Hello,

We rent out small assembly cells and pick-and-place arms to factories. We need an air-driven gripper with two parallel jaws to go with them, about 1,500 a year. Units come back with worn or knocked fingers, are cleaned and greased, and go out again the same week. We want to grease them without taking them apart. Some hires run two shifts at a cycle a second.

At 6 bar and on 20 mm fingers we need 115 N of grip, both jaws together, enough to hold a 0.6 kg part by friction. Each jaw must travel 4 mm, and the grip position should repeat within 0.05 mm. Customers also fit fingers up to 55 mm long and bump them. One jaw must stand 300 N pulling along its finger, and 10 N m across its travel, which is about 180 N at the tip of the longest finger.

With the jaws open, but without fingers and fittings, it must fit in 75 x 32 x 45 mm (height last) and weigh no more than 200 g. The air is filtered, 3 to 8 bar. The shops are dry, with some oil mist and chips; IP40 will do.

It has to fit what we own:
- Base plates: four screws on 35 x 22 mm, either M3 from above or M4 from below; two 3 mm pins 38 mm apart and two air holes 28 mm apart, both on the centreline.
- Side brackets: two M3 screws 35 mm apart and two 3 mm pins 25 mm apart, all in one line.
- Hoses: M5 fittings, reachable on either mounting.
- Fingers: two M3 screws 12.2 mm apart, with 5 mm centring sleeves.
- Switches: 4 mm drop-in cylinder switches for open and closed, usable on either mounting.

This is a mid-priced product. It should cost less than a precision gripper, but we lose more on a failed hire than we save on a cheap one.

Regards,
Fleet manager

**Design reasoning**

Three loads come out of the brief. The first is the grip, 57.5 N per jaw. The second is 300 N lifting one jaw out of its guide. The third is the bump: 10 N m over 55 mm is 182 N at the tip, across the jaw's travel. The bump will size the guide, and the grip will size the cylinder.

**Getting the grip out of a narrow body**

The obvious layout puts one piston behind each jaw, lying along the travel, with racks and a pinion to keep them together. A 12 mm bore gives 113 mm² x 0.6 = 68 N. Seal drag takes about 10 N, which leaves nothing for friction in the guide, so it would have to be 14 mm. Side by side, two such bores need 28 mm, but bored in from the ends they must pass between mounting screws that leave 18.7 mm. Stacked, with 2 mm walls and a 14 mm jaw guide above, they come to 48 mm, over the 45 mm limit.

So I stand one piston upright under the jaws and turn its stroke through a right angle. Bell cranks could do that, but their rounded ends touch on a line and wear there. A wedge with a T-shaped slide on each slope pushes and pulls on flat faces, and it ties the two jaws together.

The slope matters. At 45 degrees the piston needs only 4 mm of stroke, but with friction of 0.1 the grip comes to 150 x 0.9 / 1.1 - 15 = 108 N, which is too little; the last 15 N is friction in the jaws' guide. I take 5 mm of piston for 4 mm of jaw, a slope of 38.7 degrees from vertical.

The bore is 20 mm and the rod 6 mm. Closing uses 286 mm², so 6 bar gives 172 N, and about 150 N after an estimated 22 N of seal drag. The grip is then 150 x 0.92 / 0.9 - 15 = 138 N. A 16 mm bore would leave about 80 N.

If one finger meets the part first, the whole side force lands on one side of the wedge. At 8 bar that is 207 x 1.25 = 259 N. With the jaws open, the rod's bearing takes (259 x 15.2 - 207 x 6.8) / 4.85 = 521 N. I don't want that on bare aluminium, so the rod runs in a 6 x 8 x 6 composite bush, at 521 / 36 = 14 MPa, and the piston runs on a PTFE guide ring.

To save height, the bush and rod seal sit partly in a boss that hangs from the cylinder roof into a recess in the piston. The boss is also the upper stop. The lower stop is a well in the cap, where the piston's hub lands.

**A slot that takes bumped fingers**

Ball guides would run lighter, but a bump can dent their tracks, and they push the price towards a precision gripper. I use plain T-feet in one long slot, 12 mm wide and 6 mm high, under ledges 5 mm thick.

The bump acts 64 mm above the middle of the foot: 182 x 64 = 11.6 N m. One ledge and the opposite side of the floor, 9.2 mm apart, resist it with 1,270 N. At full opening about 23 mm of foot is still in the slot, bearing on a strip 1.9 mm wide, so the mean pressure is 29 MPa. Leaving out the lengths cut by a screw pocket and a switch slot, 13 mm remains of the 8 mm wall beside the slot, and it sees 49 MPa in bending and 12 MPa in tension. The jaw's neck is 6.5 mm wide, and at its root the stress is about 85 MPa. Each finger screw sees 10,000 / 3.05 / 2 = 1.6 kN. An M3 screw of class 8.8 has a proof load of 2.9 kN, so it must be properly tightened.

The feet have 0.06 mm of play as machined, and the coats take 0.025 mm. Each slot face is held to ±0.012 mm and each foot face to ±0.005 mm. Two of each add up to 0.034 mm, which leaves the tightest pair 0.001 mm. The coats' own spread can use that up, so it must be worked into the bands before release.

Jaws and wedge are 16MnCr5, case-hardened and ground, because they rub on each other every cycle. The jaws are milled from square bar. Metal injection moulding would need a tool and would still leave every sliding face to grind. The wedge starts as a turned bar, since its rod must be round and true; its flanks and slides are then milled.

The housing is 7075-T6. In steel, housing and cap alone would weigh about 250 g. At 1,500 a year I mill it from bar: a die casting would need its slot, bore and ports cut anyway, and its pores could leak. Hard anodising gives the slot a wearing face. The piston is turned and the cap milled, both from the same alloy.

**Two mountings, one housing**

Four pockets, 6 mm wide and 12 mm deep, take the heads of M3 screws from above. The same holes are tapped M4 from below. For the bracket, two M3 screws pass from front to back 17.5 mm above the base. They cross the base screws' holes, so the bracket can't be used together with M3 screws from above. On the bracket a bump pulls with 182 x 94 / 17.5 = 980 N, and the screw below the bumped jaw takes practically all of it.

Each cylinder chamber has an M5 port in front and another at the back, joined by a 2 mm gallery, and a riser to the base plate's air hole. Set screws close the ports not in use. The opening air enters below the piston through a milled crescent. The closing air enters under the roof through a cross drilling, whose outer end is closed by a pressed ball.

Each long side has two C-slots for the switches, so one pair is free on either mounting. A magnet on the piston works them. Between C-slot and cylinder the wall under pressure is down to 0.93 mm; at 8 bar its hoop stress is 0.8 x 10.5 / 0.93 = 9 MPa. There are no cables inside, and hoses and switch leads stay outside.

A grease nipple in the front face opens into the guide, and its head lies 0.3 mm below the surface. The seals are NBR because of the oil mist. A 304 cover closes the middle of the slot, and a step on each jaw runs under it.

**Putting it together through the top**

The ball, nipple, bush and rod seal go in first. Then the jaws slide in from the ends and stop 6.5 mm open each. That leaves 21 mm between their necks for the 20 mm wedge head, which drops through the 6.7 mm neck of the slot. Pressing it down hooks both jaws and draws them in. The piston follows from below with its seals, guide ring and magnets, and one M3 screw holds it to the rod. The port seals, cap, plugs and cover finish the job. For new seals, the cap and the piston screw come off with hexagon keys; for the rod seal, the cover and the wedge must come out too.

**What holds, and what the hirer should know**

- Grip, 115 N: met by calculation at 138 N closed, and about 5 N less open, where less of the foot is guided; friction is assumed, so each build is tested.
- Holding 0.6 kg: met. 138 x 0.1 / 2 = 6.9 N, or 0.7 kg with a factor of 2. On 55 mm fingers I expect about 95 N, or 0.48 kg, and as little as 0.4 kg with poor grease; to be tested. If customers need 0.6 kg there, which I have yet to ask, the cylinder must grow.
- Travel, 4 mm per jaw: met at nominal sizes. A piston stroke of 5 mm would give 4 mm, but the hook's play takes 0.06 / cos 38.7° = 0.08 mm of it. So the recess in the piston is deep enough for 5.2 mm, which gives 5.2 x 0.8 - 0.08 = 4.08 mm. The wedge stops 0.18 mm below the cover; whether the tolerances leave that gap and the full 4 mm is still to be checked.
- Repeatability, 0.05 mm: to be tested. Air always loads the same face of the hook, so its play drops out.
- 300 N along the finger: met, at a mean of 3.4 MPa on the ledges and about 10 MPa at their outer ends with the jaw open; 7075-T6 yields at about 500 MPa.
- 10 N m across: met by the sums above, as the housing wall's 49 + 12 = 61 MPa is far below that yield point too; peaks at the ends of the foot are to be tested.
- Size: met, 64.7 x 28 x 39 mm open.
- Mass, 200 g: met, at about 150 g by a tally of the pieces.
- 3 to 8 bar: met. At 3 bar the piston still has 86 - 22 = 64 N.
- IP40: met. The gaps are 0.1 mm beside the necks and 0.18 mm under the cover, at both ends of travel, too narrow for the 1 mm test wire.
- Plates, brackets, fittings, fingers and switches: met in pitches and threads, but the seals round the base plate's air holes must lie in the plate, and its pins must stand out by more than the cap's 3.1 mm and at most 7.1 mm, a bracket's pins by at most 5 mm. Whether yours do is still to be confirmed.
- Greasing without dismantling: met, by the nipple in the front face, which both mountings leave free.
- A cycle a second: met, as two 5.2 mm strokes need a mean of only 10 mm/s.
- Wear over two shifts: to be tested.
- Price: not costed.

One weak spot I can't accept: the gripper lets go when the air fails, and the falling part could hit someone. Holding on without air is a need that the design misses. Before release, every unit must get a pilot-operated check valve in the closing line, right at the gripper or its base plate, with a hand release in case the jaws stay shut on a caught finger. Still to be worked out are which valve fits on both mountings, how it gets into the line when the air comes through your base plates, and where a hand can reach the release; how long it holds the grip is to be tested. The model doesn't have the valve or its hand release.

Other weak spots stay open. The stops are metal on metal, so the lines need throttles, whose setting has to be worked out. With 0.035 mm of play, the tip of a 55 mm finger can rock about 0.2 mm sideways, and with the loosest pair's 0.069 mm about 0.4 mm. If your 0.05 mm counts sideways too, a question for you, the guide must fit closer. The sleeve seats leave only 0.75 mm of jaw on each side, and the outer one 0.7 mm at the jaw's end; if case-hardening makes these walls brittle, the seats must be masked.

design.py (build123d, millimetres) builds the pieces and their assembly, and ends with product, the parts list, where each made piece names the folder of its shop programs. Its other words: bodies: what moves as one, the first standing still; joins: how the copies of a body hold; joints: a tree, each at 0 in the pose drawn; flexible: thin and springy; stops: copies that meet at the end of a range; loops: pins that close a linkage; order: each copy with the way it comes from, and how far; show: about six seconds of the product at work; along: threaded on before the wire is fixed; carries: the load of its use; yearly: how many are made in a year; spec: the ratings, loads, sizes and flows of such a product; aside: pushed off its place meanwhile; drives: what moves each axis; tools: tool points with their payload; tolerances: datums, sizes and fits that matter, by piece.

FILE: design.py
"""Pneumatic two-jaw parallel gripper: a double-acting piston drives two T-guided jaws through a wedge hook."""
import math

from build123d import *


EDGE = 0.2  # broken edges
LEAD = 0.3  # lead-in of holes and shaft ends
SEAL_LEAD, SEAL_TAPER = 0.4, 3  # ISO 3601-2 lead-in for an O-ring: its depth, and its length to that depth
POINT = 140  # angle of a drill's point
PITCH = {2.5: 0.45, 3: 0.5, 4: 0.7, 5: 0.8}  # ISO 261 coarse threads
CLEAR = {2.5: 2.9, 3: 3.4, 4: 4.3}  # ISO 273 clearance holes
RUN_OUT = 2  # pitches of pilot hole beyond a thread
REAM_STOCK, REAM_RUN_OUT = 0.2, 0.7  # a reamed hole's pilot is so much smaller and deeper

# Plays are as machined: the coats take 0.025 from the guide's, 0.035 from those of spigot and guide ring, 0.01 from rod and hook.

# Housing
LENGTH, WIDTH, END_R = 56, 28, 70
BACK_CORNER_R, FRONT_CORNER_R = 1, 0.3
HEIGHT, GUIDE_H = 38, 14  # with the cap; the overhanging guide
BASE_L, BASE_R = 44, 1  # lower body and cap
MOUNT_X, MOUNT_Y = 35, 22  # passes ISO 4762 M3 from above
MOUNT_M, MOUNT_THREAD = 4, 6  # tapped from below
MOUNT_SINK_ANGLE = 118
POCKET_W, POCKET_DEPTH, POCKET_R = 6, 12, 0.25
SLOT_W, SLOT_NECK_W = 12, 6.7
SLOT_DEPTH, SLOT_H = 11, 6
CHAMBER_L, CHAMBER_R, CHAMBER_Z = 25, 2.5, 24  # room for the wedge
SIDE_M, SIDE_Z, SIDE_SEAT_D, SIDE_SEAT_DEPTH = 3, 17.5, 6, 7  # side mounting by ISO 4762 M3
DOWEL_D, SIDE_DOWEL_X, SIDE_DOWEL_DEPTH = 3, 25, 5  # H7 for ISO 8734 pins
BASE_DOWEL_X, BASE_DOWEL_DEPTH = 38, 4

# Switches: two C-slots in each long side, so that one pair is free on either mounting. They take 4 mm drop-in cylinder
# switches 22 long that sense 6 behind the tip; these lie tip down, and their leads turn out of the lead way above them.
SWITCH_D, SWITCH_MOUTH, SWITCH_SUNK = 4.2, 3, 2  # the 4 mm C-slot
SWITCH_X, SWITCH_TOP = 12.5, 31
LEAD_WAY_TOP, LEAD_WAY_DEPTH = 35.5, 3.5

# Cylinder and cap
BORE, ROD_D = 20, 6
PISTON_STROKE, JAW_STROKE = 5, 4
OVERSTROKE = 0.2  # the piston's, beyond those 5; makes up for the hook's play
ENTRY_D, ENTRY_Z = 21, 8  # takes the cap's spigot and feed A; the piston seal passes it free
RELIEF_Z, RELIEF_D, ROOF_Z = 20.4, 19.7, 22.3  # beyond the piston seal's travel the bore is left as milled
BOSS_D, ROD_HOLE_D = 10.6, 6.2  # holds bush and rod seal, and is the upper stop
BUSH_D, BUSH_L, BUSH_LEAD, BUSH_JOINT = 8, 6, 0.6, 0.16  # ISO 3547 wrapped bush in an H7 seat
BUSH_SUNK, BUSH_WAY_D = 0.2, 9  # it is pressed in from above, between the ledges
CAP_T, SPIGOT_H, SPIGOT_PLAY = 3.1, 3.2, 0.08
WELL_D = 10.5  # the well's floor is the lower stop
SCREW_M = 2.5  # cover and cap screws
CAP_SCREW_X, CAP_SCREW_Y, CAP_SCREW_L, CAP_SINK_D, CAP_THREAD = 32, 10, 8, 5.8, 5.8

# Metric NBR O-rings, bore x cord, and their grooves, depth x width; the rings are drawn unsqueezed
PISTON_RING, ROD_RING = (17, 1.5), (5.8, 1.5)
CAP_RING, SOCKET_RING, PORT_RING = (19, 1), (5.8, 1), (3, 1)
SLIDING_DEPTH, SLIDING_W = 1.32, 2  # pneumatic glands, 12 to 14% squeeze as coated
STATIC_DEPTH, STATIC_W = 0.8, 1.3

# Air: side A, on the left, opens; side B, on the right, closes
PORT_M, PORT_X, PORT_Z, PORT_THREAD = 5, 24, 11, 6.5  # M5 fittings, front and back
BASE_PORT_M, BASE_PORT_X = 3, 28
GALLERY_D, GALLERY_X, RISER_X, RISER_OVER = 2, 25, 27, 0.6  # galleries join front and back, risers join the base
FEED_A_D, FEED_A_W, FEED_A_Z = 12, 1.6, 6.2  # a crescent from the entry into riser A, above the cap's seal
FEED_B_D, FEED_B_Z = 1.8, 21.3  # into the relief under the roof
BALL_D, BALL_SEAT_DEPTH, BALL_DEPTH = 2.5, 2.2, 1.4  # closes feed B
BALL_PRESS = 0.03  # interference
BACK_PLUG_L, BASE_PLUG_L, PLUG_SUNK = 5, 3, 0.1
NIPPLE_SEAT_D, NIPPLE_SEAT_DEPTH, NIPPLE_THREAD = 6, 1.8, 7
NIPPLE_M, NIPPLE_L, NIPPLE_HEAD_D, NIPPLE_HEAD_H = 4, 4, 5.5, 1.5  # funnel type
NIPPLE_VALVE_D, NIPPLE_SLOT = 1.5, 0.6

# Cover
COVER_L, COVER_W, COVER_R, COVER_GAP = 17.6, 22.6, 3, 0.1
COVER_T = 1.52  # 16 gauge
COVER_SCREW_X, COVER_SCREW_Y, COVER_SINK_D = 11, 16, 5.2
COVER_HEAD_D, COVER_HEAD_RIM = 4.7, 0.2
COVER_SCREW_L, COVER_THREAD = 5, 4.3

# Jaw: x from the gripper's middle when closed, z from the floor of the T-slot
OPENING = 2
END_PROUD = 0.2  # beyond the housing when closed
NECK_W, PAD_L, FOOT_CHAMFER = 6.5, 19, 0.4
PAD_PROUD, STEP_H = 1, 9.3
ROOT_R = 0.25  # inside corners of the neck
GUIDE_PLAY = 0.06  # off the foot's width and height
SLOT_BAND, FOOT_BAND = 0.012, 0.005  # plus or minus on each sliding face of the guide
NOSE_X, NECK_X = 0.5, 4  # inner ends of foot and neck
FINGER_PITCH, FINGER_END, FINGER_M = 12.2, 3.2, 3
SLEEVE_D = 5  # H7 for centring sleeves 5 h7
SLEEVE_DEPTH, FINGER_THREAD = 2, 5.8

# Wedge hook: z from the underside of its head
WEDGE_D, WEDGE_W, WEDGE_H, WEB_W = 20, 6.4, 6.8, 3.4
HOOK_X = 6  # where the pulling faces cross the slot's floor when closed
HOOK_T, LIP_T, HOOK_GROOVE = 2.8, 2.2, 2.6  # square to the slope
HOOK_PLAY, HOOK_SIDE_PLAY = 0.06, 0.4
HOOK_R = 0.5  # corners beside the jaw's pushing face, outside the root of its neck
HOOK_LEAD, HOOK_LEAD_ANGLE = 0.4, 20  # lead-ins of slides, lips and neck, and their angle to the slope
HOOKING = 6.5  # with each jaw so far open, within 1, the head passes the necks and finds the lips
WEDGE_CLEAR = 0.3  # over the chamber's floor when closed
ROD_L, ROD_PLAY, ROD_ROOT_R, ROD_M, ROD_THREAD = 19, 0.03, 0.5, 3, 6.5

# Piston: z from its underside
PISTON_Z = 6.6  # above the base when closed
PISTON_PLAY, LAND = 0.3, 0.8  # the lands stay clear of the bore
CROWN_CHAMFER = 0.6  # clears the step at the end of the bore when open
HUB_D, HUB_H, RECESS_D, RIM_D, RIM_H = 9.5, 4.2, 11.5, 17, 0.6
MAGNET_D, MAGNET_SEAT_D, MAGNET_SEAT_W, GLUE = 19, 14, 1.5, 0.1
BAND_SEAT_D, BAND_SEAT_W = 16.85, 2.5  # groove for a guide ring of stock 2.5 x 1.55 strip, with room for the coats
BAND_W, BAND_PLAY, BAND_GAP = 2.4, 0.1, 1
PISTON_SCREW_L, PISTON_SINK_D = 8, 7

# Bought screws
HEAD_RATIO = 2.24  # ISO 10642
HEAD_KEY = {2.5: 1.5, 3: 2}
PLUG_KEY = {3: 1.5, 5: 2.5}

# Ratings
BAR, MOST_BAR, GRIP_N, AXIAL_N, PAYLOAD_KG, PISTON_SPEED = 6, 8, 115, 300, 0.6, 600
SEAL_DRAG_N = 22  # piston and rod seal together, 14 from their squeeze and 8 from the air; an estimate
FINGER_L, SIDE_MOMENT = 55, 10  # longest finger; N m on a jaw, across the slot
# Grip and payload are rated on 20 mm fingers; on the longest, friction in the guide leaves about 95 N.

# Sizes that follow
GUIDE_Z = HEIGHT - GUIDE_H
SLOT_Z = HEIGHT - SLOT_DEPTH
NIPPLE_Z = SLOT_Z + SLOT_H / 2
POCKET_Z = HEIGHT - POCKET_DEPTH
COVER_Z = HEIGHT - COVER_T
SWITCH_Y = WIDTH / 2 - SWITCH_SUNK
SEAL_LEAD_L = SEAL_TAPER * SEAL_LEAD
BORE_Z = ENTRY_Z + SEAL_TAPER * (ENTRY_D - BORE) / 2
BUSH_Z = CHAMBER_Z - BUSH_SUNK - BUSH_L
ROD_GROOVE_Z = BUSH_Z - LAND - SLIDING_W
BOSS_Z = ROD_GROOVE_Z - LAND
FEED_A_X = (FEED_A_D - RISER_X) / 2
PORT_SEAT_D = PORT_RING[0] + 2 * PORT_RING[1]
CAP_H = CAP_T + SPIGOT_H
CAP_GROOVE_Z = CAP_T + SEAL_LEAD_L
SPIGOT_D = ENTRY_D - SPIGOT_PLAY
WELL_Z = PISTON_Z - HUB_H
PISTON_D = BORE - PISTON_PLAY
SKIRT_Z = RIM_H + MAGNET_SEAT_W
BAND_Z = SKIRT_Z + LAND
PISTON_GROOVE_Z = BAND_Z + BAND_SEAT_W + LAND
PISTON_H = PISTON_GROOVE_Z + SLIDING_W + LAND
RECESS_Z = BOSS_Z - PISTON_STROKE - OVERSTROKE - PISTON_Z
WEDGE_Z = CHAMBER_Z + WEDGE_CLEAR
SOCKET_Z = WEDGE_Z - ROD_L - PISTON_Z
SOCKET_GROOVE_Z = RECESS_Z - LAND - STATIC_W
JAW_END = LENGTH / 2 + END_PROUD
PAD_X = JAW_END - PAD_L
JAW_H = SLOT_DEPTH + PAD_PROUD
FOOT_W = SLOT_W - GUIDE_PLAY
SOLE_Z, LEDGE_Z = GUIDE_PLAY / 2, SLOT_H - GUIDE_PLAY / 2
RATIO = JAW_STROKE / PISTON_STROKE
SLOPE = math.degrees(math.atan(RATIO))
WEDGE_HOOK_X = HOOK_X + RATIO * (SLOT_Z - WEDGE_Z)
PULL, PUSH = HOOK_PLAY / 2, HOOK_T - HOOK_PLAY / 2  # a slide's two faces, over the jaw's pulling face
UNDERCUT_W = WEDGE_W + 2 * HOOK_R
LEAD_SLOPE = SLOPE + HOOK_LEAD_ANGLE
LIP_LEAD = (HOOK_X - RATIO * LEDGE_Z - HOOK_LEAD, LEDGE_Z)  # x and z where each lead-in leaves its flat
HEEL_LEAD = (WEDGE_HOOK_X + PULL * math.hypot(1, RATIO) + HOOK_LEAD, 0)
CREST_LEAD = (WEDGE_HOOK_X + PUSH * math.hypot(1, RATIO) - RATIO * WEDGE_H - HOOK_LEAD, WEDGE_H)
LIFT = OPENING / RATIO
CLOSING_AREA = math.pi / 4 * (BORE**2 - ROD_D**2)


def pair(pitch, v=0):
    return [(-pitch / 2, v), (pitch / 2, v)]


def four(pitch_x, pitch_y):
    return pair(pitch_x, -pitch_y / 2) + pair(pitch_x, pitch_y / 2)[::-1]


MOUNTS = four(MOUNT_X, MOUNT_Y)
CAP_SCREWS = four(CAP_SCREW_X, CAP_SCREW_Y)
COVER_SCREWS = four(COVER_SCREW_X, COVER_SCREW_Y)[::2]
FINGER_HOLES = [(JAW_END - FINGER_END - k * FINGER_PITCH, 0) for k in (0, 1)]
SWITCHES = four(SWITCH_X, 2 * SWITCH_Y)
RISERS = [(-RISER_X / 2, PORT_Z + RISER_OVER - CAP_T), (RISER_X / 2, FEED_B_Z + RISER_OVER - CAP_T)]  # x, depth

# Faces of the housing, their normals outward
UNDERSIDE = Plane((0, 0, CAP_T), (1, 0, 0), (0, 0, -1))
FRONT = Plane((0, -WIDTH / 2, 0), (1, 0, 0), (0, -1, 0))
BACK = Plane((0, WIDTH / 2, 0), (-1, 0, 0), (0, 1, 0))
FEED_B = Plane((BASE_L / 2, 0, FEED_B_Z), (0, 1, 0), (1, 0, 0))
FEED_B_DEPTH = (BASE_L - RELIEF_D) / 2 + LEAD

STANDING = (Align.CENTER, Align.CENTER, Align.MIN)


def point_length(d, angle=POINT):
    return d / 2 / math.tan(math.radians(angle / 2))


def tapped(m, depth):
    """The steps (diameter, depth) of a blind thread and its pilot."""
    return [(m, depth), (m - PITCH[m], depth + RUN_OUT * PITCH[m])]


def reamed(d, depth):
    """The steps (diameter, depth) of a blind reamed seat and its pilot."""
    return [(d, depth), (round(d - REAM_STOCK, 1), depth + REAM_RUN_OUT)]


def turned(outline):
    """A solid of revolution about Z from (radius, z) corners."""
    with BuildPart() as body:
        with BuildSketch(Plane.XZ):
            with BuildLine():
                Polyline(*outline, close=True)
            make_face()
        revolve(axis=Axis.Z)
    return body.part


def drilling(steps, lead=0):
    """The room of a stepped hole from z = 0 downward, with its lead-in and the drill's point."""
    outline, top = [(0, 0)], lead
    if lead:
        outline.append((steps[0][0] / 2 + lead, 0))
    for d, depth in steps:
        outline += [(d / 2, -top), (d / 2, -depth)]
        top = depth
    return turned(outline + [(0, -top - point_length(steps[-1][0]))])


def slope_plane(x, z=0, angle=SLOPE, turn=0):
    """The section plane of a sloping face through (x, z), turned about Z: its y is square to that face, up and outward."""
    return Plane(Rot(0, 0, turn) * Plane((x, 0, z), (0, -1, 0), Vector(0, 0, 1).rotate(Axis.Y, -angle)).location)


def guide_outline():
    with BuildSketch() as outline:
        Rectangle(LENGTH + 2, WIDTH)
        for centre in pair(LENGTH - 2 * END_R):
            with Locations(centre):
                Circle(END_R, mode=Mode.INTERSECT)
        fillet(outline.vertices().group_by(Axis.Y)[-1], BACK_CORNER_R)
        fillet(outline.vertices().group_by(Axis.Y)[0], FRONT_CORNER_R)
    return outline.sketch


def pocket_outlines():
    with BuildSketch() as outlines:
        with Locations(four(MOUNT_X, WIDTH)):
            SlotCenterToCenter(WIDTH - MOUNT_Y, POCKET_W, rotation=90)
    return outlines.sketch


def make_housing():
    with BuildPart() as housing:
        with BuildSketch(Plane.XY.offset(CAP_T)):
            RectangleRounded(BASE_L, WIDTH, BASE_R)
        extrude(amount=GUIDE_Z - CAP_T)
        with BuildSketch(Plane.XY.offset(GUIDE_Z)):
            add(guide_outline())
        extrude(amount=GUIDE_H)

        # Screw pockets, open to the long sides
        with BuildPart(mode=Mode.SUBTRACT) as pockets:
            with BuildSketch(Plane.XY.offset(POCKET_Z)):
                add(pocket_outlines())
            extrude(amount=POCKET_DEPTH)
            fillet(pockets.edges().group_by(Axis.Z)[0], POCKET_R)

        # T-slot, wedge chamber and cover recess
        with Locations((0, 0, SLOT_Z)):
            Box(LENGTH + 2, SLOT_W, SLOT_H, align=STANDING, mode=Mode.SUBTRACT)
            Box(LENGTH + 2, SLOT_NECK_W, SLOT_DEPTH, align=STANDING, mode=Mode.SUBTRACT)
        ledges = housing.edges().filter_by(Axis.X).filter_by_position(Axis.Z, SLOT_Z + SLOT_H - EDGE, SLOT_Z + SLOT_H + EDGE)
        chamfer(ledges.sort_by(Axis.Y)[1:3], LEAD)
        levels = housing.edges().group_by(Axis.Z)
        chamfer(levels[0] + levels[-1], EDGE)
        with BuildSketch(Plane.XY.offset(CHAMBER_Z)):
            RectangleRounded(CHAMBER_L, SLOT_NECK_W, CHAMBER_R)
        extrude(amount=SLOT_Z - CHAMBER_Z, mode=Mode.SUBTRACT)
        with BuildSketch(Plane.XY.offset(COVER_Z)):
            RectangleRounded(COVER_L + 2 * COVER_GAP, COVER_W + 2 * COVER_GAP, COVER_R + COVER_GAP)
        extrude(amount=COVER_T, mode=Mode.SUBTRACT)
        with Locations(Plane.XY.offset(COVER_Z)), Locations(COVER_SCREWS):
            add(drilling(tapped(SCREW_M, COVER_THREAD), EDGE), mode=Mode.SUBTRACT)

        # Entry, cylinder and roof boss; the rod's hole, the bush's seat and its way in; the rod seal's groove
        add(turned([(0, CAP_T), (ENTRY_D / 2 + SEAL_LEAD, CAP_T), (ENTRY_D / 2, CAP_GROOVE_Z), (ENTRY_D / 2, ENTRY_Z),
                    (BORE / 2, BORE_Z), (BORE / 2, RELIEF_Z), (RELIEF_D / 2, RELIEF_Z), (RELIEF_D / 2, ROOF_Z),
                    (BOSS_D / 2, ROOF_Z), (BOSS_D / 2, BOSS_Z), (ROD_HOLE_D / 2, BOSS_Z), (ROD_HOLE_D / 2, BUSH_Z),
                    (BUSH_D / 2, BUSH_Z), (BUSH_D / 2, CHAMBER_Z - LEAD), (BUSH_D / 2 + LEAD, CHAMBER_Z),
                    (BUSH_WAY_D / 2, CHAMBER_Z), (BUSH_WAY_D / 2, HEIGHT), (0, HEIGHT)]), mode=Mode.SUBTRACT)
        with Locations((0, 0, ROD_GROOVE_Z)):
            Cylinder(ROD_D / 2 + SLIDING_DEPTH, SLIDING_W, align=STANDING, mode=Mode.SUBTRACT)

        # Mounting from the base, and the cap's threads
        core = MOUNT_M - PITCH[MOUNT_M]
        with Locations(UNDERSIDE):
            with Locations(MOUNTS):
                add(drilling([(MOUNT_M, MOUNT_THREAD), (core, POCKET_Z)], EDGE), mode=Mode.SUBTRACT)
            with Locations(pair(BASE_DOWEL_X)):
                add(drilling(reamed(DOWEL_D, BASE_DOWEL_DEPTH), LEAD), mode=Mode.SUBTRACT)
            with Locations(CAP_SCREWS):
                add(drilling(tapped(SCREW_M, CAP_THREAD), EDGE), mode=Mode.SUBTRACT)
        with Locations(Plane.XY.offset(POCKET_Z)), Locations(MOUNTS):
            add(turned([(0, 0), (core / 2 + LEAD, 0), (0, -point_length(core + 2 * LEAD, MOUNT_SINK_ANGLE))]), mode=Mode.SUBTRACT)

        # Mounting on the back face
        with Locations(FRONT), Locations(pair(MOUNT_X, SIDE_Z)):
            add(drilling([(SIDE_SEAT_D, SIDE_SEAT_DEPTH), (CLEAR[SIDE_M], WIDTH)], EDGE), mode=Mode.SUBTRACT)
        with Locations(BACK), Locations(pair(SIDE_DOWEL_X, SIDE_Z)):
            add(drilling(reamed(DOWEL_D, SIDE_DOWEL_DEPTH), LEAD), mode=Mode.SUBTRACT)

        # Ports, galleries, risers and feeds
        with Locations(FRONT, BACK), Locations(pair(PORT_X, PORT_Z)):
            add(drilling(tapped(PORT_M, PORT_THREAD), EDGE), mode=Mode.SUBTRACT)
        with Locations(Plane.XZ), Locations(pair(GALLERY_X, PORT_Z)):
            Hole(GALLERY_D / 2)
        with Locations(UNDERSIDE), Locations(pair(BASE_PORT_X)):
            Hole(PORT_SEAT_D / 2, STATIC_DEPTH)
        for x, depth in RISERS:
            with Locations(UNDERSIDE), Locations((x, 0)):
                add(drilling([(GALLERY_D, depth)]), mode=Mode.SUBTRACT)
        with Locations((FEED_A_X, 0, FEED_A_Z)):
            Cylinder(FEED_A_D / 2, FEED_A_W, align=STANDING, mode=Mode.SUBTRACT)
        with Locations(FEED_B):
            add(drilling(reamed(BALL_D - BALL_PRESS, BALL_SEAT_DEPTH) + [(FEED_B_D, FEED_B_DEPTH)]), mode=Mode.SUBTRACT)

        # Seat of the grease nipple, open to the T-slot
        with Locations(FRONT), Locations((0, NIPPLE_Z)):
            add(drilling([(NIPPLE_SEAT_D, NIPPLE_SEAT_DEPTH), (NIPPLE_M, NIPPLE_THREAD),
                          (NIPPLE_M - PITCH[NIPPLE_M], WIDTH / 2)], EDGE), mode=Mode.SUBTRACT)

        # C-slots for the open and closed switches; their mouths run on as lead ways
        with Locations(UNDERSIDE), Locations(SWITCHES):
            add(drilling([(SWITCH_D, SWITCH_TOP - CAP_T)]), mode=Mode.SUBTRACT)
        for side in (FRONT, BACK):
            with BuildSketch(side):
                with Locations(pair(SWITCH_X)):
                    SlotOverall(2 * LEAD_WAY_TOP, SWITCH_MOUTH, rotation=90)
            extrude(amount=-LEAD_WAY_DEPTH, mode=Mode.SUBTRACT)
    return housing.part


def make_jaw():
    with BuildPart() as jaw:
        # Foot, its nose chamfered to find the slot
        with BuildSketch(Plane.YZ.offset(NOSE_X)) as foot:
            with Locations((0, SLOT_H / 2)):
                Rectangle(FOOT_W, LEDGE_Z - SOLE_Z)
            chamfer(foot.vertices(), FOOT_CHAMFER)
        extrude(amount=JAW_END - NOSE_X)
        with BuildSketch() as plan:
            with Locations((NOSE_X, 0)):
                Rectangle(JAW_END - NOSE_X, FOOT_W, align=(Align.MIN, Align.CENTER))
            chamfer(plan.vertices().group_by(Axis.X)[0], 2 * LEAD)
        extrude(amount=SLOT_H, mode=Mode.INTERSECT)

        # Neck: the finger pad, and the step that runs under the cover
        with BuildSketch(Plane.XZ) as neck:
            Polygon((NECK_X, LEDGE_Z), (JAW_END, LEDGE_Z), (JAW_END, JAW_H), (PAD_X, JAW_H), (PAD_X, STEP_H), (NECK_X, STEP_H), align=None)
            fillet(neck.vertices().sort_by_distance((PAD_X, STEP_H))[0], ROOT_R)
            chamfer(neck.vertices().sort_by_distance((NECK_X, STEP_H))[0], HOOK_LEAD)
        extrude(amount=NECK_W / 2, both=True)
        chamfer(jaw.edges().group_by(Axis.Z)[-1], EDGE)
        roots = jaw.edges().filter_by_position(Axis.Z, LEDGE_Z - EDGE, LEDGE_Z + EDGE).filter_by_position(Axis.X, NECK_X - EDGE, JAW_END - EDGE)
        fillet(roots.filter_by_position(Axis.Y, -SLOT_NECK_W / 2, SLOT_NECK_W / 2), ROOT_R)
        with Locations(Plane.XY.offset(JAW_H)), Locations(FINGER_HOLES):
            add(drilling([(SLEEVE_D, SLEEVE_DEPTH)] + tapped(FINGER_M, FINGER_THREAD), EDGE / 2), mode=Mode.SUBTRACT)

        # Oblique T-slot for the wedge hook
        with BuildSketch(slope_plane(HOOK_X)) as hook:
            with Locations((0, HOOK_T / 2)):
                Rectangle(UNDERCUT_W, HOOK_T)
            fillet(hook.vertices().group_by(Axis.Y)[-1], HOOK_R)
            Rectangle(WEB_W + HOOK_SIDE_PLAY, 2 * LIP_T)
            with Locations((0, -LIP_T)):
                Rectangle(2 * SLOT_W, SLOT_H, align=(Align.CENTER, Align.MAX))
        extrude(amount=2 * JAW_H, both=True, mode=Mode.SUBTRACT)

        # Lead-in of the lips
        with BuildSketch(slope_plane(*LIP_LEAD, LEAD_SLOPE)):
            Rectangle(UNDERCUT_W, HOOK_LEAD, align=(Align.CENTER, Align.MIN))
        extrude(amount=LIP_T, both=True, mode=Mode.SUBTRACT)
    return jaw.part


def make_wedge():
    rod = (ROD_D - ROD_PLAY) / 2
    with BuildPart() as wedge:
        add(turned([(0, -ROD_L), (rod - SEAL_LEAD, -ROD_L), (rod, SEAL_LEAD_L - ROD_L), (rod, 0),
                    (WEDGE_D / 2 - LEAD, 0), (WEDGE_D / 2, LEAD), (WEDGE_D / 2, WEDGE_H), (0, WEDGE_H)]))
        fillet(wedge.edges().filter_by(GeomType.CIRCLE).filter_by_position(Axis.Z, -EDGE, EDGE).sort_by(SortBy.RADIUS)[0], ROD_ROOT_R)
        Box(2 * WEDGE_D, WEDGE_W, 3 * ROD_L, mode=Mode.INTERSECT)

        # A T-shaped slide on each slope: its outer face opens the jaw, its undersides close it
        for turn in (0, 180):
            with BuildSketch(slope_plane(WEDGE_HOOK_X, turn=turn)):
                with Locations((0, PUSH)):
                    Rectangle(2 * WEDGE_W, WEDGE_H, align=(Align.CENTER, Align.MIN))
                with Locations(pair(WEB_W + WEDGE_W, PULL)):
                    Rectangle(WEDGE_W, HOOK_GROOVE, align=(Align.CENTER, Align.MAX))
            extrude(amount=WEDGE_D, both=True, mode=Mode.SUBTRACT)

            # Lead-ins at the slide's heel and crest
            for start, side in ((HEEL_LEAD, Align.MAX), (CREST_LEAD, Align.MIN)):
                with BuildSketch(slope_plane(*start, LEAD_SLOPE, turn)):
                    Rectangle(2 * WEDGE_W, HOOK_LEAD, align=(Align.CENTER, side))
                    if start == HEEL_LEAD:
                        Rectangle(WEB_W, HOOK_T, mode=Mode.SUBTRACT)
                extrude(amount=LIP_T, both=True, mode=Mode.SUBTRACT)
        with Locations(Location((0, 0, -ROD_L), (180, 0, 0))):
            add(drilling(tapped(ROD_M, ROD_THREAD), EDGE / 2), mode=Mode.SUBTRACT)
    return wedge.part


def ring_groove(root_d, z, width):
    """The room of an outside groove in a piece that fits the bore or its entry."""
    return turned([(root_d / 2, z), (ENTRY_D / 2, z), (ENTRY_D / 2, z + width), (root_d / 2, z + width)])


def make_piston():
    with BuildPart() as piston:
        add(turned([(0, -HUB_H), (HUB_D / 2 - LEAD, -HUB_H), (HUB_D / 2, LEAD - HUB_H), (HUB_D / 2, 0),
                    (RIM_D / 2, 0), (RIM_D / 2, SKIRT_Z), (PISTON_D / 2, SKIRT_Z),
                    (PISTON_D / 2, PISTON_H - CROWN_CHAMFER), (PISTON_D / 2 - CROWN_CHAMFER, PISTON_H), (0, PISTON_H)]))
        add(ring_groove(MAGNET_SEAT_D, RIM_H, MAGNET_SEAT_W), mode=Mode.SUBTRACT)
        add(ring_groove(BAND_SEAT_D, BAND_Z, BAND_SEAT_W), mode=Mode.SUBTRACT)
        add(ring_groove(BORE - 2 * SLIDING_DEPTH, PISTON_GROOVE_Z, SLIDING_W), mode=Mode.SUBTRACT)

        # Recess for the roof boss, and the rod's socket with its seal groove
        add(turned([(0, PISTON_H), (RECESS_D / 2 + LEAD, PISTON_H), (RECESS_D / 2, PISTON_H - LEAD), (RECESS_D / 2, RECESS_Z),
                    (ROD_D / 2 + LEAD, RECESS_Z), (ROD_D / 2, RECESS_Z - LEAD), (ROD_D / 2, SOCKET_Z), (0, SOCKET_Z)]),
            mode=Mode.SUBTRACT)
        with Locations((0, 0, SOCKET_GROOVE_Z)):
            Cylinder(ROD_D / 2 + STATIC_DEPTH, STATIC_W, align=STANDING, mode=Mode.SUBTRACT)
        with Locations(Location((0, 0, -HUB_H), (180, 0, 0))):
            CounterSinkHole(CLEAR[ROD_M] / 2, PISTON_SINK_D / 2, counter_sink_angle=90)
    return piston.part


def make_cap():
    with BuildPart() as cap:
        with BuildSketch():
            RectangleRounded(BASE_L, WIDTH, BASE_R)
        extrude(amount=CAP_T)
        chamfer(cap.edges().group_by(Axis.Z)[0], EDGE)

        # Spigot with its seal groove, and the well that stops the piston's hub
        with Locations((0, 0, CAP_T)):
            Cylinder(SPIGOT_D / 2, SPIGOT_H, align=STANDING)
        with Locations((0, 0, WELL_Z)):
            Cylinder(WELL_D / 2, CAP_H, align=STANDING, mode=Mode.SUBTRACT)
        chamfer(cap.edges().group_by(Axis.Z)[-1], LEAD)
        add(ring_groove(ENTRY_D - 2 * STATIC_DEPTH, CAP_GROOVE_Z, STATIC_W), mode=Mode.SUBTRACT)

        with Locations(Rot(180, 0, 0)):
            with Locations(CAP_SCREWS):
                CounterSinkHole(CLEAR[SCREW_M] / 2, CAP_SINK_D / 2, counter_sink_angle=90)
            with Locations(MOUNTS):
                Hole(CLEAR[MOUNT_M] / 2)
            with Locations(pair(BASE_DOWEL_X)):
                Hole(CLEAR[DOWEL_D] / 2)
            with Locations(pair(BASE_PORT_X)):
                Hole(BASE_PORT_M / 2)

        # The switch slots run out through the cap, which fits either way round
        with BuildSketch():
            with Locations(SWITCHES):
                Circle(SWITCH_D / 2)
            with Locations(four(SWITCH_X, WIDTH)):
                Rectangle(SWITCH_MOUTH, 2 * SWITCH_SUNK)
        extrude(amount=CAP_T, mode=Mode.SUBTRACT)
    return cap.part


def make_cover():
    with BuildPart() as cover:
        with BuildSketch():
            RectangleRounded(COVER_L, COVER_W, COVER_R)
        extrude(amount=COVER_T)
        with Locations(Plane.XY.offset(COVER_T)), Locations(COVER_SCREWS):
            CounterSinkHole(CLEAR[SCREW_M] / 2, COVER_SINK_D / 2, counter_sink_angle=90)
    return cover.part


def hex_socket(key, depth):
    """The room of a hexagon socket from z = 0 downward, with its chamfered mouth and coned floor."""
    mouth = 0.62 * key
    with BuildPart() as socket:
        with BuildSketch():
            RegularPolygon(key / 2, 6, major_radius=False, rotation=30)
        extrude(amount=-depth)
        add(turned([(0, 0), (mouth, 0), (0, -mouth)]))
        add(drilling([(0.9 * key, depth)]))
    return socket.part


def countersunk_screw(m, length, head_d, rim=0):
    tip = m / 10
    head = [(0, 0), (head_d / 2, 0)] + ([(head_d / 2, -rim)] if rim else [])
    with BuildPart() as screw:
        add(turned(head + [(m / 2, (m - head_d) / 2 - rim), (m / 2, tip - length), (m / 2 - tip, -length), (0, -length)]))
        add(hex_socket(HEAD_KEY[m], 0.4 * m), mode=Mode.SUBTRACT)
    return screw.part


def make_cover_screw():
    return countersunk_screw(SCREW_M, COVER_SCREW_L, COVER_HEAD_D, COVER_HEAD_RIM)


def make_cap_screw():
    return countersunk_screw(SCREW_M, CAP_SCREW_L, HEAD_RATIO * SCREW_M)


def make_piston_screw():
    return countersunk_screw(ROD_M, PISTON_SCREW_L, HEAD_RATIO * ROD_M)


def make_plug(m, length):
    with BuildPart() as plug:
        with Locations((0, 0, -length)):
            Cylinder(m / 2, length, align=STANDING)
        chamfer(plug.edges().group_by(Axis.Z)[0], 0.12 * m)
        add(hex_socket(PLUG_KEY[m], 0.4 * length), mode=Mode.SUBTRACT)
    return plug.part


def make_o_ring(bore, cord):
    with BuildPart() as ring:
        Torus((bore + cord) / 2, cord / 2)
    return ring.part


def make_rod_bush():
    inner, outer = ROD_D / 2, BUSH_D / 2
    with BuildPart() as bush:
        add(turned([(inner + EDGE, 0), (outer - EDGE, 0), (outer, BUSH_LEAD), (outer, BUSH_L - BUSH_LEAD),
                    (outer - EDGE, BUSH_L), (inner + EDGE, BUSH_L), (inner, BUSH_L - EDGE), (inner, EDGE)]))
        # Its joint lies across the jaws' travel, out of the load
        Box(BUSH_JOINT, BUSH_D, BUSH_L, align=(Align.CENTER, Align.MAX, Align.MIN), mode=Mode.SUBTRACT)
    return bush.part


def make_guide_ring():
    with BuildPart() as ring:
        with BuildSketch():
            Circle((BORE - BAND_PLAY) / 2)
            Circle(BAND_SEAT_D / 2, mode=Mode.SUBTRACT)
            Rectangle(BAND_GAP, BORE, align=(Align.CENTER, Align.MAX), mode=Mode.SUBTRACT)
        extrude(amount=BAND_W / 2, both=True)
    return ring.part


def make_magnet_half():
    with BuildPart() as magnet:
        with BuildSketch():
            Circle(MAGNET_D / 2)
            Circle(MAGNET_SEAT_D / 2 + GLUE, mode=Mode.SUBTRACT)
        extrude(amount=MAGNET_SEAT_W - 2 * GLUE)
        split(bisect_by=Plane.XZ.offset(2 * GLUE))
    return magnet.part


def make_sealing_ball():
    with BuildPart() as ball:
        Sphere(BALL_D / 2)
    return ball.part


def make_grease_nipple():
    shank, head, valve = NIPPLE_M / 2, NIPPLE_HEAD_D / 2, NIPPLE_VALVE_D / 2
    with BuildPart() as nipple:
        add(turned([(0, -NIPPLE_L), (shank - LEAD, -NIPPLE_L), (shank, LEAD - NIPPLE_L), (shank, 0), (head, 0),
                    (head, NIPPLE_HEAD_H), (shank, NIPPLE_HEAD_H), (0, 0)]))
        with Locations((0, 0, NIPPLE_HEAD_H)):
            Box(NIPPLE_SEAT_D, NIPPLE_SLOT, 2 * NIPPLE_SLOT, mode=Mode.SUBTRACT)
        Sphere(valve)
        with Locations((0, 0, -NIPPLE_L)):
            Cylinder(valve, NIPPLE_L - NIPPLE_VALVE_D, align=STANDING, mode=Mode.SUBTRACT)
    return nipple.part


PISTON_AT = PISTON_Z + LIFT
COVER_SCREW_Z = HEIGHT - (COVER_SINK_D - COVER_HEAD_D) / 2 + COVER_HEAD_RIM
CAP_SCREW_Z = (CAP_SINK_D - HEAD_RATIO * SCREW_M) / 2
PISTON_SCREW_Z = PISTON_AT - HUB_H + (PISTON_SINK_D - HEAD_RATIO * ROD_M) / 2

if __name__ == "__main__":
    jaw, magnet_half, port_seal = make_jaw(), make_magnet_half(), make_o_ring(*PORT_RING)
    cover_screw, cap_screw = make_cover_screw(), make_cap_screw()
    back_plug, base_plug = make_plug(PORT_M, BACK_PLUG_L), make_plug(BASE_PORT_M, BASE_PLUG_L)
    assembly = Compound(children=[
        Location() * make_housing(),  # Housing-1
        Location((OPENING, 0, SLOT_Z)) * jaw,  # Jaw-1
        Location((-OPENING, 0, SLOT_Z), (0, 0, 180)) * jaw,  # Jaw-2
        Location((0, 0, WEDGE_Z + LIFT)) * make_wedge(),  # Wedge hook-1
        Location((0, 0, PISTON_AT)) * make_piston(),  # Piston-1
        Location() * make_cap(),  # Cap-1
        Location((0, 0, COVER_Z)) * make_cover(),  # Cover-1
        *[Location((x, y, COVER_SCREW_Z)) * cover_screw for x, y in COVER_SCREWS],  # Cover screw
        *[Location((x, y, CAP_SCREW_Z), (180, 0, 0)) * cap_screw for x, y in CAP_SCREWS],  # Cap screw
        Location((0, 0, PISTON_SCREW_Z), (180, 0, 0)) * make_piston_screw(),  # Piston screw-1
        *[Location((0, 0, PISTON_AT + RIM_H + GLUE), (0, 0, turn)) * magnet_half for turn in (0, 180)],  # Magnet half
        Location((0, 0, BUSH_Z)) * make_rod_bush(),  # Rod bush-1
        Location((0, 0, PISTON_AT + BAND_Z + BAND_SEAT_W / 2)) * make_guide_ring(),  # Guide ring-1
        Location((0, 0, PISTON_AT + PISTON_GROOVE_Z + SLIDING_W / 2)) * make_o_ring(*PISTON_RING),  # Piston seal-1
        Location((0, 0, PISTON_AT + SOCKET_GROOVE_Z + STATIC_W / 2)) * make_o_ring(*SOCKET_RING),  # Socket seal-1
        Location((0, 0, ROD_GROOVE_Z + SLIDING_W / 2)) * make_o_ring(*ROD_RING),  # Rod seal-1
        Location((0, 0, CAP_GROOVE_Z + STATIC_W / 2)) * make_o_ring(*CAP_RING),  # Cap seal-1
        *[Location((x, y, CAP_T + STATIC_DEPTH / 2)) * port_seal for x, y in pair(BASE_PORT_X)],  # Port seal
        *[Location((x, y, PLUG_SUNK), (180, 0, 0)) * base_plug for x, y in pair(BASE_PORT_X)],  # Base port plug
        *[BACK.location * Location((x, z, -PLUG_SUNK)) * back_plug for x, z in pair(PORT_X, PORT_Z)],  # Back port plug
        FEED_B.offset(-BALL_DEPTH).location * make_sealing_ball(),  # Sealing ball-1
        FRONT.location * Location((0, NIPPLE_Z, -NIPPLE_SEAT_DEPTH)) * make_grease_nipple(),  # Grease nipple-1
    ])

CLOSED, OPEN = -LIFT, PISTON_STROKE + OVERSTROKE - LIFT
JAWS = [("right jaw", "Jaw-1", 1), ("left jaw", "Jaw-2", -1)]
PAD_AT = JAW_END + OPENING - PAD_L / 2
UP, DOWN = [0, 0, 1], [0, 0, -1]
DRAW_IN = HOOKING - OPENING
HOUSING_SET = ["Housing-1", "Sealing ball-1", "Grease nipple-1", "Rod bush-1", "Rod seal-1"]
PISTON_N, PISTON_PEAK_N = (round(CLOSING_AREA * bar / 10 - SEAL_DRAG_N) for bar in (BAR, MOST_BAR))


def guide_flats(width, floor, ledge):
    """A point on the floor, each flank and each ledge of the T-slot or the foot."""
    return [[PAD_AT, 0, floor], *([PAD_AT, y, z] for y, z in pair(width, (floor + ledge) / 2) + pair((SLOT_W + SLOT_NECK_W) / 2, ledge))]


SLOT_FLATS, FOOT_FLATS = guide_flats(SLOT_W, SLOT_Z, SLOT_Z + SLOT_H), guide_flats(FOOT_W, SOLE_Z, LEDGE_Z)

product = {
    "name": "Pneumatic parallel jaw gripper",
    "yearly": 1500,
    "pieces": {
        "Housing": {"folder": "housing", "material": "aluminium 7075-T6", "finish": "#a4adaa anodised aluminium"},
        "Jaw": {"folder": "jaw", "material": "case-hardening steel 16MnCr5", "finish": "blackened steel"},
        "Wedge hook": {"folder": "wedge", "material": "case-hardening steel 16MnCr5", "finish": "nickel-plated steel"},
        "Piston": {"folder": "piston", "material": "aluminium 7075-T6", "finish": "anodised aluminium"},
        "Cap": {"folder": "cap", "material": "aluminium 7075-T6", "finish": "#a4adaa anodised aluminium"},
        "Cover": {"folder": "cover", "material": "stainless steel 304", "finish": "#6e6c66 brushed stainless steel"},
        "Cover screw": {"bought": "countersunk hexagon socket screw M2.5x5, head 4.7, A2", "material": "stainless steel 304",
                        "finish": "stainless steel",
                        "threads": [{"male": True, "d": SCREW_M, "pitch": PITCH[SCREW_M],
                                     "from": [0, 0, (SCREW_M - COVER_HEAD_D) / 2 - COVER_HEAD_RIM], "to": [0, 0, -COVER_SCREW_L]}]},
        "Cap screw": {"bought": "ISO10642 M2.5x8"},
        "Piston screw": {"bought": "ISO10642 M3x8"},
        "Magnet half": {"bought": "half ring magnet 19 x 14.2 x 1.3, magnetised along, bonded neodymium", "finish": "dark grey", "grams": 0.5},
        "Rod bush": {"bought": "wrapped composite bush 6 x 8 x 6", "material": "mild steel strip with sintered bronze and PTFE lining",
                     "finish": "tin-plated steel", "grams": 0.99},
        "Guide ring": {"bought": "split piston guide ring 20 x 16.9 x 2.5, carbon-filled PTFE", "material": "PTFE",
                       "finish": "black plastic", "flexible": True},
        "Piston seal": {"bought": "ORING 17x1.5", "material": "rubber NBR"},
        "Socket seal": {"bought": "ORING 5.8x1", "material": "rubber NBR"},
        "Rod seal": {"bought": "ORING 5.8x1.5", "material": "rubber NBR"},
        "Cap seal": {"bought": "ORING 19x1", "material": "rubber NBR"},
        "Port seal": {"bought": "ORING 3x1", "material": "rubber NBR"},
        "Base port plug": {"bought": "ISO4026 M3x3"},
        "Back port plug": {"bought": "ISO4026 M5x5"},
        "Sealing ball": {"bought": "BALL 2.5"},
        "Grease nipple": {"bought": "funnel grease nipple M4, slotted head", "material": "brass C360", "finish": "brass",
                          "threads": [{"male": True, "d": NIPPLE_M, "pitch": PITCH[NIPPLE_M], "from": [0, 0, 0], "to": [0, 0, -NIPPLE_L]}]},
    },
    "tolerances": {
        "Housing": {"datums": SLOT_FLATS[:2] + [[0, BORE / 2, BOSS_Z]],
                    "features": [*({"at": at, "place": SLOT_BAND} for at in SLOT_FLATS),
                                 {"at": [0, BUSH_D / 2, BUSH_Z + BUSH_L / 2], "size": "H7"}]},
        "Jaw": {"datums": FOOT_FLATS[:2] + [[JAW_END, 0, SLOT_H / 2]], "features": [{"at": at, "place": FOOT_BAND} for at in FOOT_FLATS]},
    },
    "bodies": {
        "housing": ["Housing-1"],
        "piston": ["Piston-1", "Wedge hook-1", "Piston screw-1", "Piston seal-1", "Socket seal-1", "Guide ring-1",
                   "Magnet half-1", "Magnet half-2"],
        **{body: [copy] for body, copy, _ in JAWS},
    },
    "joins": [
        ["Sealing ball-1", "Housing-1", "press"],
        ["Rod bush-1", "Housing-1", "press"],  # sold oversize, it takes its size from the seat
        *[[f"Magnet half-{n}", "Piston-1", "glue"] for n in (1, 2)],
        *[[f"Back port plug-{n}", "Housing-1", "glue"] for n in (1, 2)],
        *[[f"Base port plug-{n}", "Cap-1", "glue"] for n in (1, 2)],
        ["Piston screw-1", "Wedge hook-1", "glue"],
        *[[f"Cap screw-{n}", "Housing-1", "glue"] for n in (1, 2, 3, 4)],
        *[[f"Cover screw-{n}", "Housing-1", "glue"] for n in (1, 2)],
    ],
    "joints": [
        {"name": "piston", "type": "slide", "on": "housing", "moves": "piston", "at": [0, 0, BOSS_Z], "axis": UP, "range": [CLOSED, OPEN]},
        *[{"name": body, "type": "slide", "on": "housing", "moves": body, "at": [side * MOUNT_X / 2, 0, SLOT_Z + SLOT_H / 2],
           "axis": [side, 0, 0], "range": [-OPENING, RATIO * OPEN]} for body, _, side in JAWS],
    ],
    "loops": [{"between": [body, "piston"], "type": "slot", "axis": [0, 1, 0], "along": [-side * JAW_STROKE, 0, PISTON_STROKE],
               "at": [side * (HOOK_X + OPENING - RATIO * SLOT_H / 2 + HOOK_T / 2 * math.hypot(1, RATIO)), 0, SLOT_Z + SLOT_H / 2]}
              for body, _, side in JAWS],
    "stops": [
        {"joint": "piston", "at": CLOSED, "between": ["Piston-1", "Cap-1"]},
        {"joint": "piston", "at": OPEN, "between": ["Piston-1", "Housing-1"]},
    ],
    # Supply: air at 3 to 8 bar from the carrier's 5/2 valve to the two front ports. The gripper has no rail, board or wire;
    # hoses, fingers and the 24 V switches for the C-slots are the user's.
    # Rated on the closing side at 6 bar, peak at 8; opening gives a tenth more
    "drives": [{"joint": "piston", "by": ["Housing-1", "Piston-1"], "rated": PISTON_N, "peak": PISTON_PEAK_N,
                "speed": PISTON_SPEED, "brake": False}],
    "tools": [{"on": "Jaw-1", "at": [PAD_AT, 0, HEIGHT + PAD_PROUD], "payload_kg": PAYLOAD_KG}],
    "carries": [{"on": ["Jaw-1", "Jaw-2"], "newtons": AXIAL_N}],
    "order": [
        {"put": ["Housing-1"]},
        {"put": ["Sealing ball-1"], "from": [1, 0, 0], "travel": 12},
        {"put": ["Grease nipple-1"], "from": [0, -1, 0], "travel": 10},
        {"put": ["Rod bush-1"], "from": UP, "travel": 24},
        {"put": ["Rod seal-1"], "from": DOWN, "travel": 18},
        *[{"put": [copy], "from": [side, 0, 0], "travel": 30} for _, copy, side in JAWS],
        # With the jaws set to HOOKING the wedge comes straight down, led by its rod in the bush, until its heels lie on the lips.
        # "aside" is that state, seen from the wedge; pressing it home from there draws both jaws in, as a closing stroke does.
        {"put": ["Wedge hook-1"], "from": UP, "travel": 28, "aside": {
            **{copy: [0, 0, -DRAW_IN / RATIO] for copy in HOUSING_SET},
            **{copy: [side * DRAW_IN, 0, -DRAW_IN / RATIO] for _, copy, side in JAWS}}},
        {"group": "piston", "steps": [
            {"put": ["Piston-1"]},
            {"put": ["Socket seal-1"], "from": UP, "travel": 12},
            {"put": ["Piston seal-1"], "from": UP, "travel": 8},
            {"put": ["Guide ring-1"], "from": DOWN, "travel": 12},
            {"put": ["Magnet half-1"], "from": [0, -1, 0], "travel": 14},
            {"put": ["Magnet half-2"], "from": [0, 1, 0], "travel": 14}]},
        {"put": ["@piston"], "from": DOWN, "travel": 20},
        {"put": ["Piston screw-1"], "from": DOWN, "travel": 18},
        {"put": ["Port seal-1", "Port seal-2"], "from": DOWN, "travel": 6},
        {"group": "cap", "steps": [
            {"put": ["Cap-1"]},
            {"put": ["Cap seal-1"], "from": UP, "travel": 6}]},
        {"put": ["@cap"], "from": DOWN, "travel": 10},
        {"put": [f"Cap screw-{n}" for n in (1, 2, 3, 4)], "from": DOWN, "travel": 10},
        {"put": ["Base port plug-1", "Base port plug-2"], "from": DOWN, "travel": 6},
        {"put": ["Back port plug-1", "Back port plug-2"], "from": [0, 1, 0], "travel": 8},
        {"put": ["Cover-1"], "from": UP, "travel": 8},
        {"put": ["Cover screw-1", "Cover screw-2"], "from": UP, "travel": 10},
    ],
    "show": [{"move": {"piston": place}, "seconds": seconds}
             for place, seconds in [(OPEN, 0.8), (CLOSED, 1.3), (OPEN, 1.3), (CLOSED, 0.9), (OPEN, 0.9), (0, 0.8)]],
    "spec": {
        "size": [2 * (JAW_END + OPENING), WIDTH, HEIGHT + PAD_PROUD],
        "grams": 150,
        "ip": 40,
        "mates": [["Housing-1", "M5"], ["Housing-1", "M4"], ["Jaw-1", "M3"], ["Jaw-2", "M3"]],
        "work": [{"drive": "piston", "by": "fluid", "out": body, "travel": JAW_STROKE, "newtons": GRIP_N, "rated": PISTON_N} for body, _, _ in JAWS],
        "loads": [
            # Only the cylinder and its passages hold pressure; the wedge chamber breathes through the guide
            {"in": "Housing-1", "bar": MOST_BAR},
            {"on": "Jaw-1", "newtons": AXIAL_N, "way": UP, "at": [PAD_AT, 0, HEIGHT + PAD_PROUD]},
            {"on": "Jaw-2", "newtons": round(1000 * SIDE_MOMENT / FINGER_L), "way": [0, 1, 0], "at": [-PAD_AT, 0, HEIGHT + PAD_PROUD + FINGER_L]},
        ],
        # Air enters and leaves each chamber by the same port; "out" is the chamber itself
        "flows": [
            {"of": "air", "bar": BAR, "in": [-PORT_X / 2, 1 - WIDTH / 2, PORT_Z], "out": [-RIM_D / 2, 0, PISTON_Z + LIFT / 2], "bore": 1.5},
            {"of": "air", "bar": BAR, "in": [PORT_X / 2, 1 - WIDTH / 2, PORT_Z], "out": [RIM_D / 2, 0, FEED_B_Z], "bore": 1.5},
        ],
    },
}
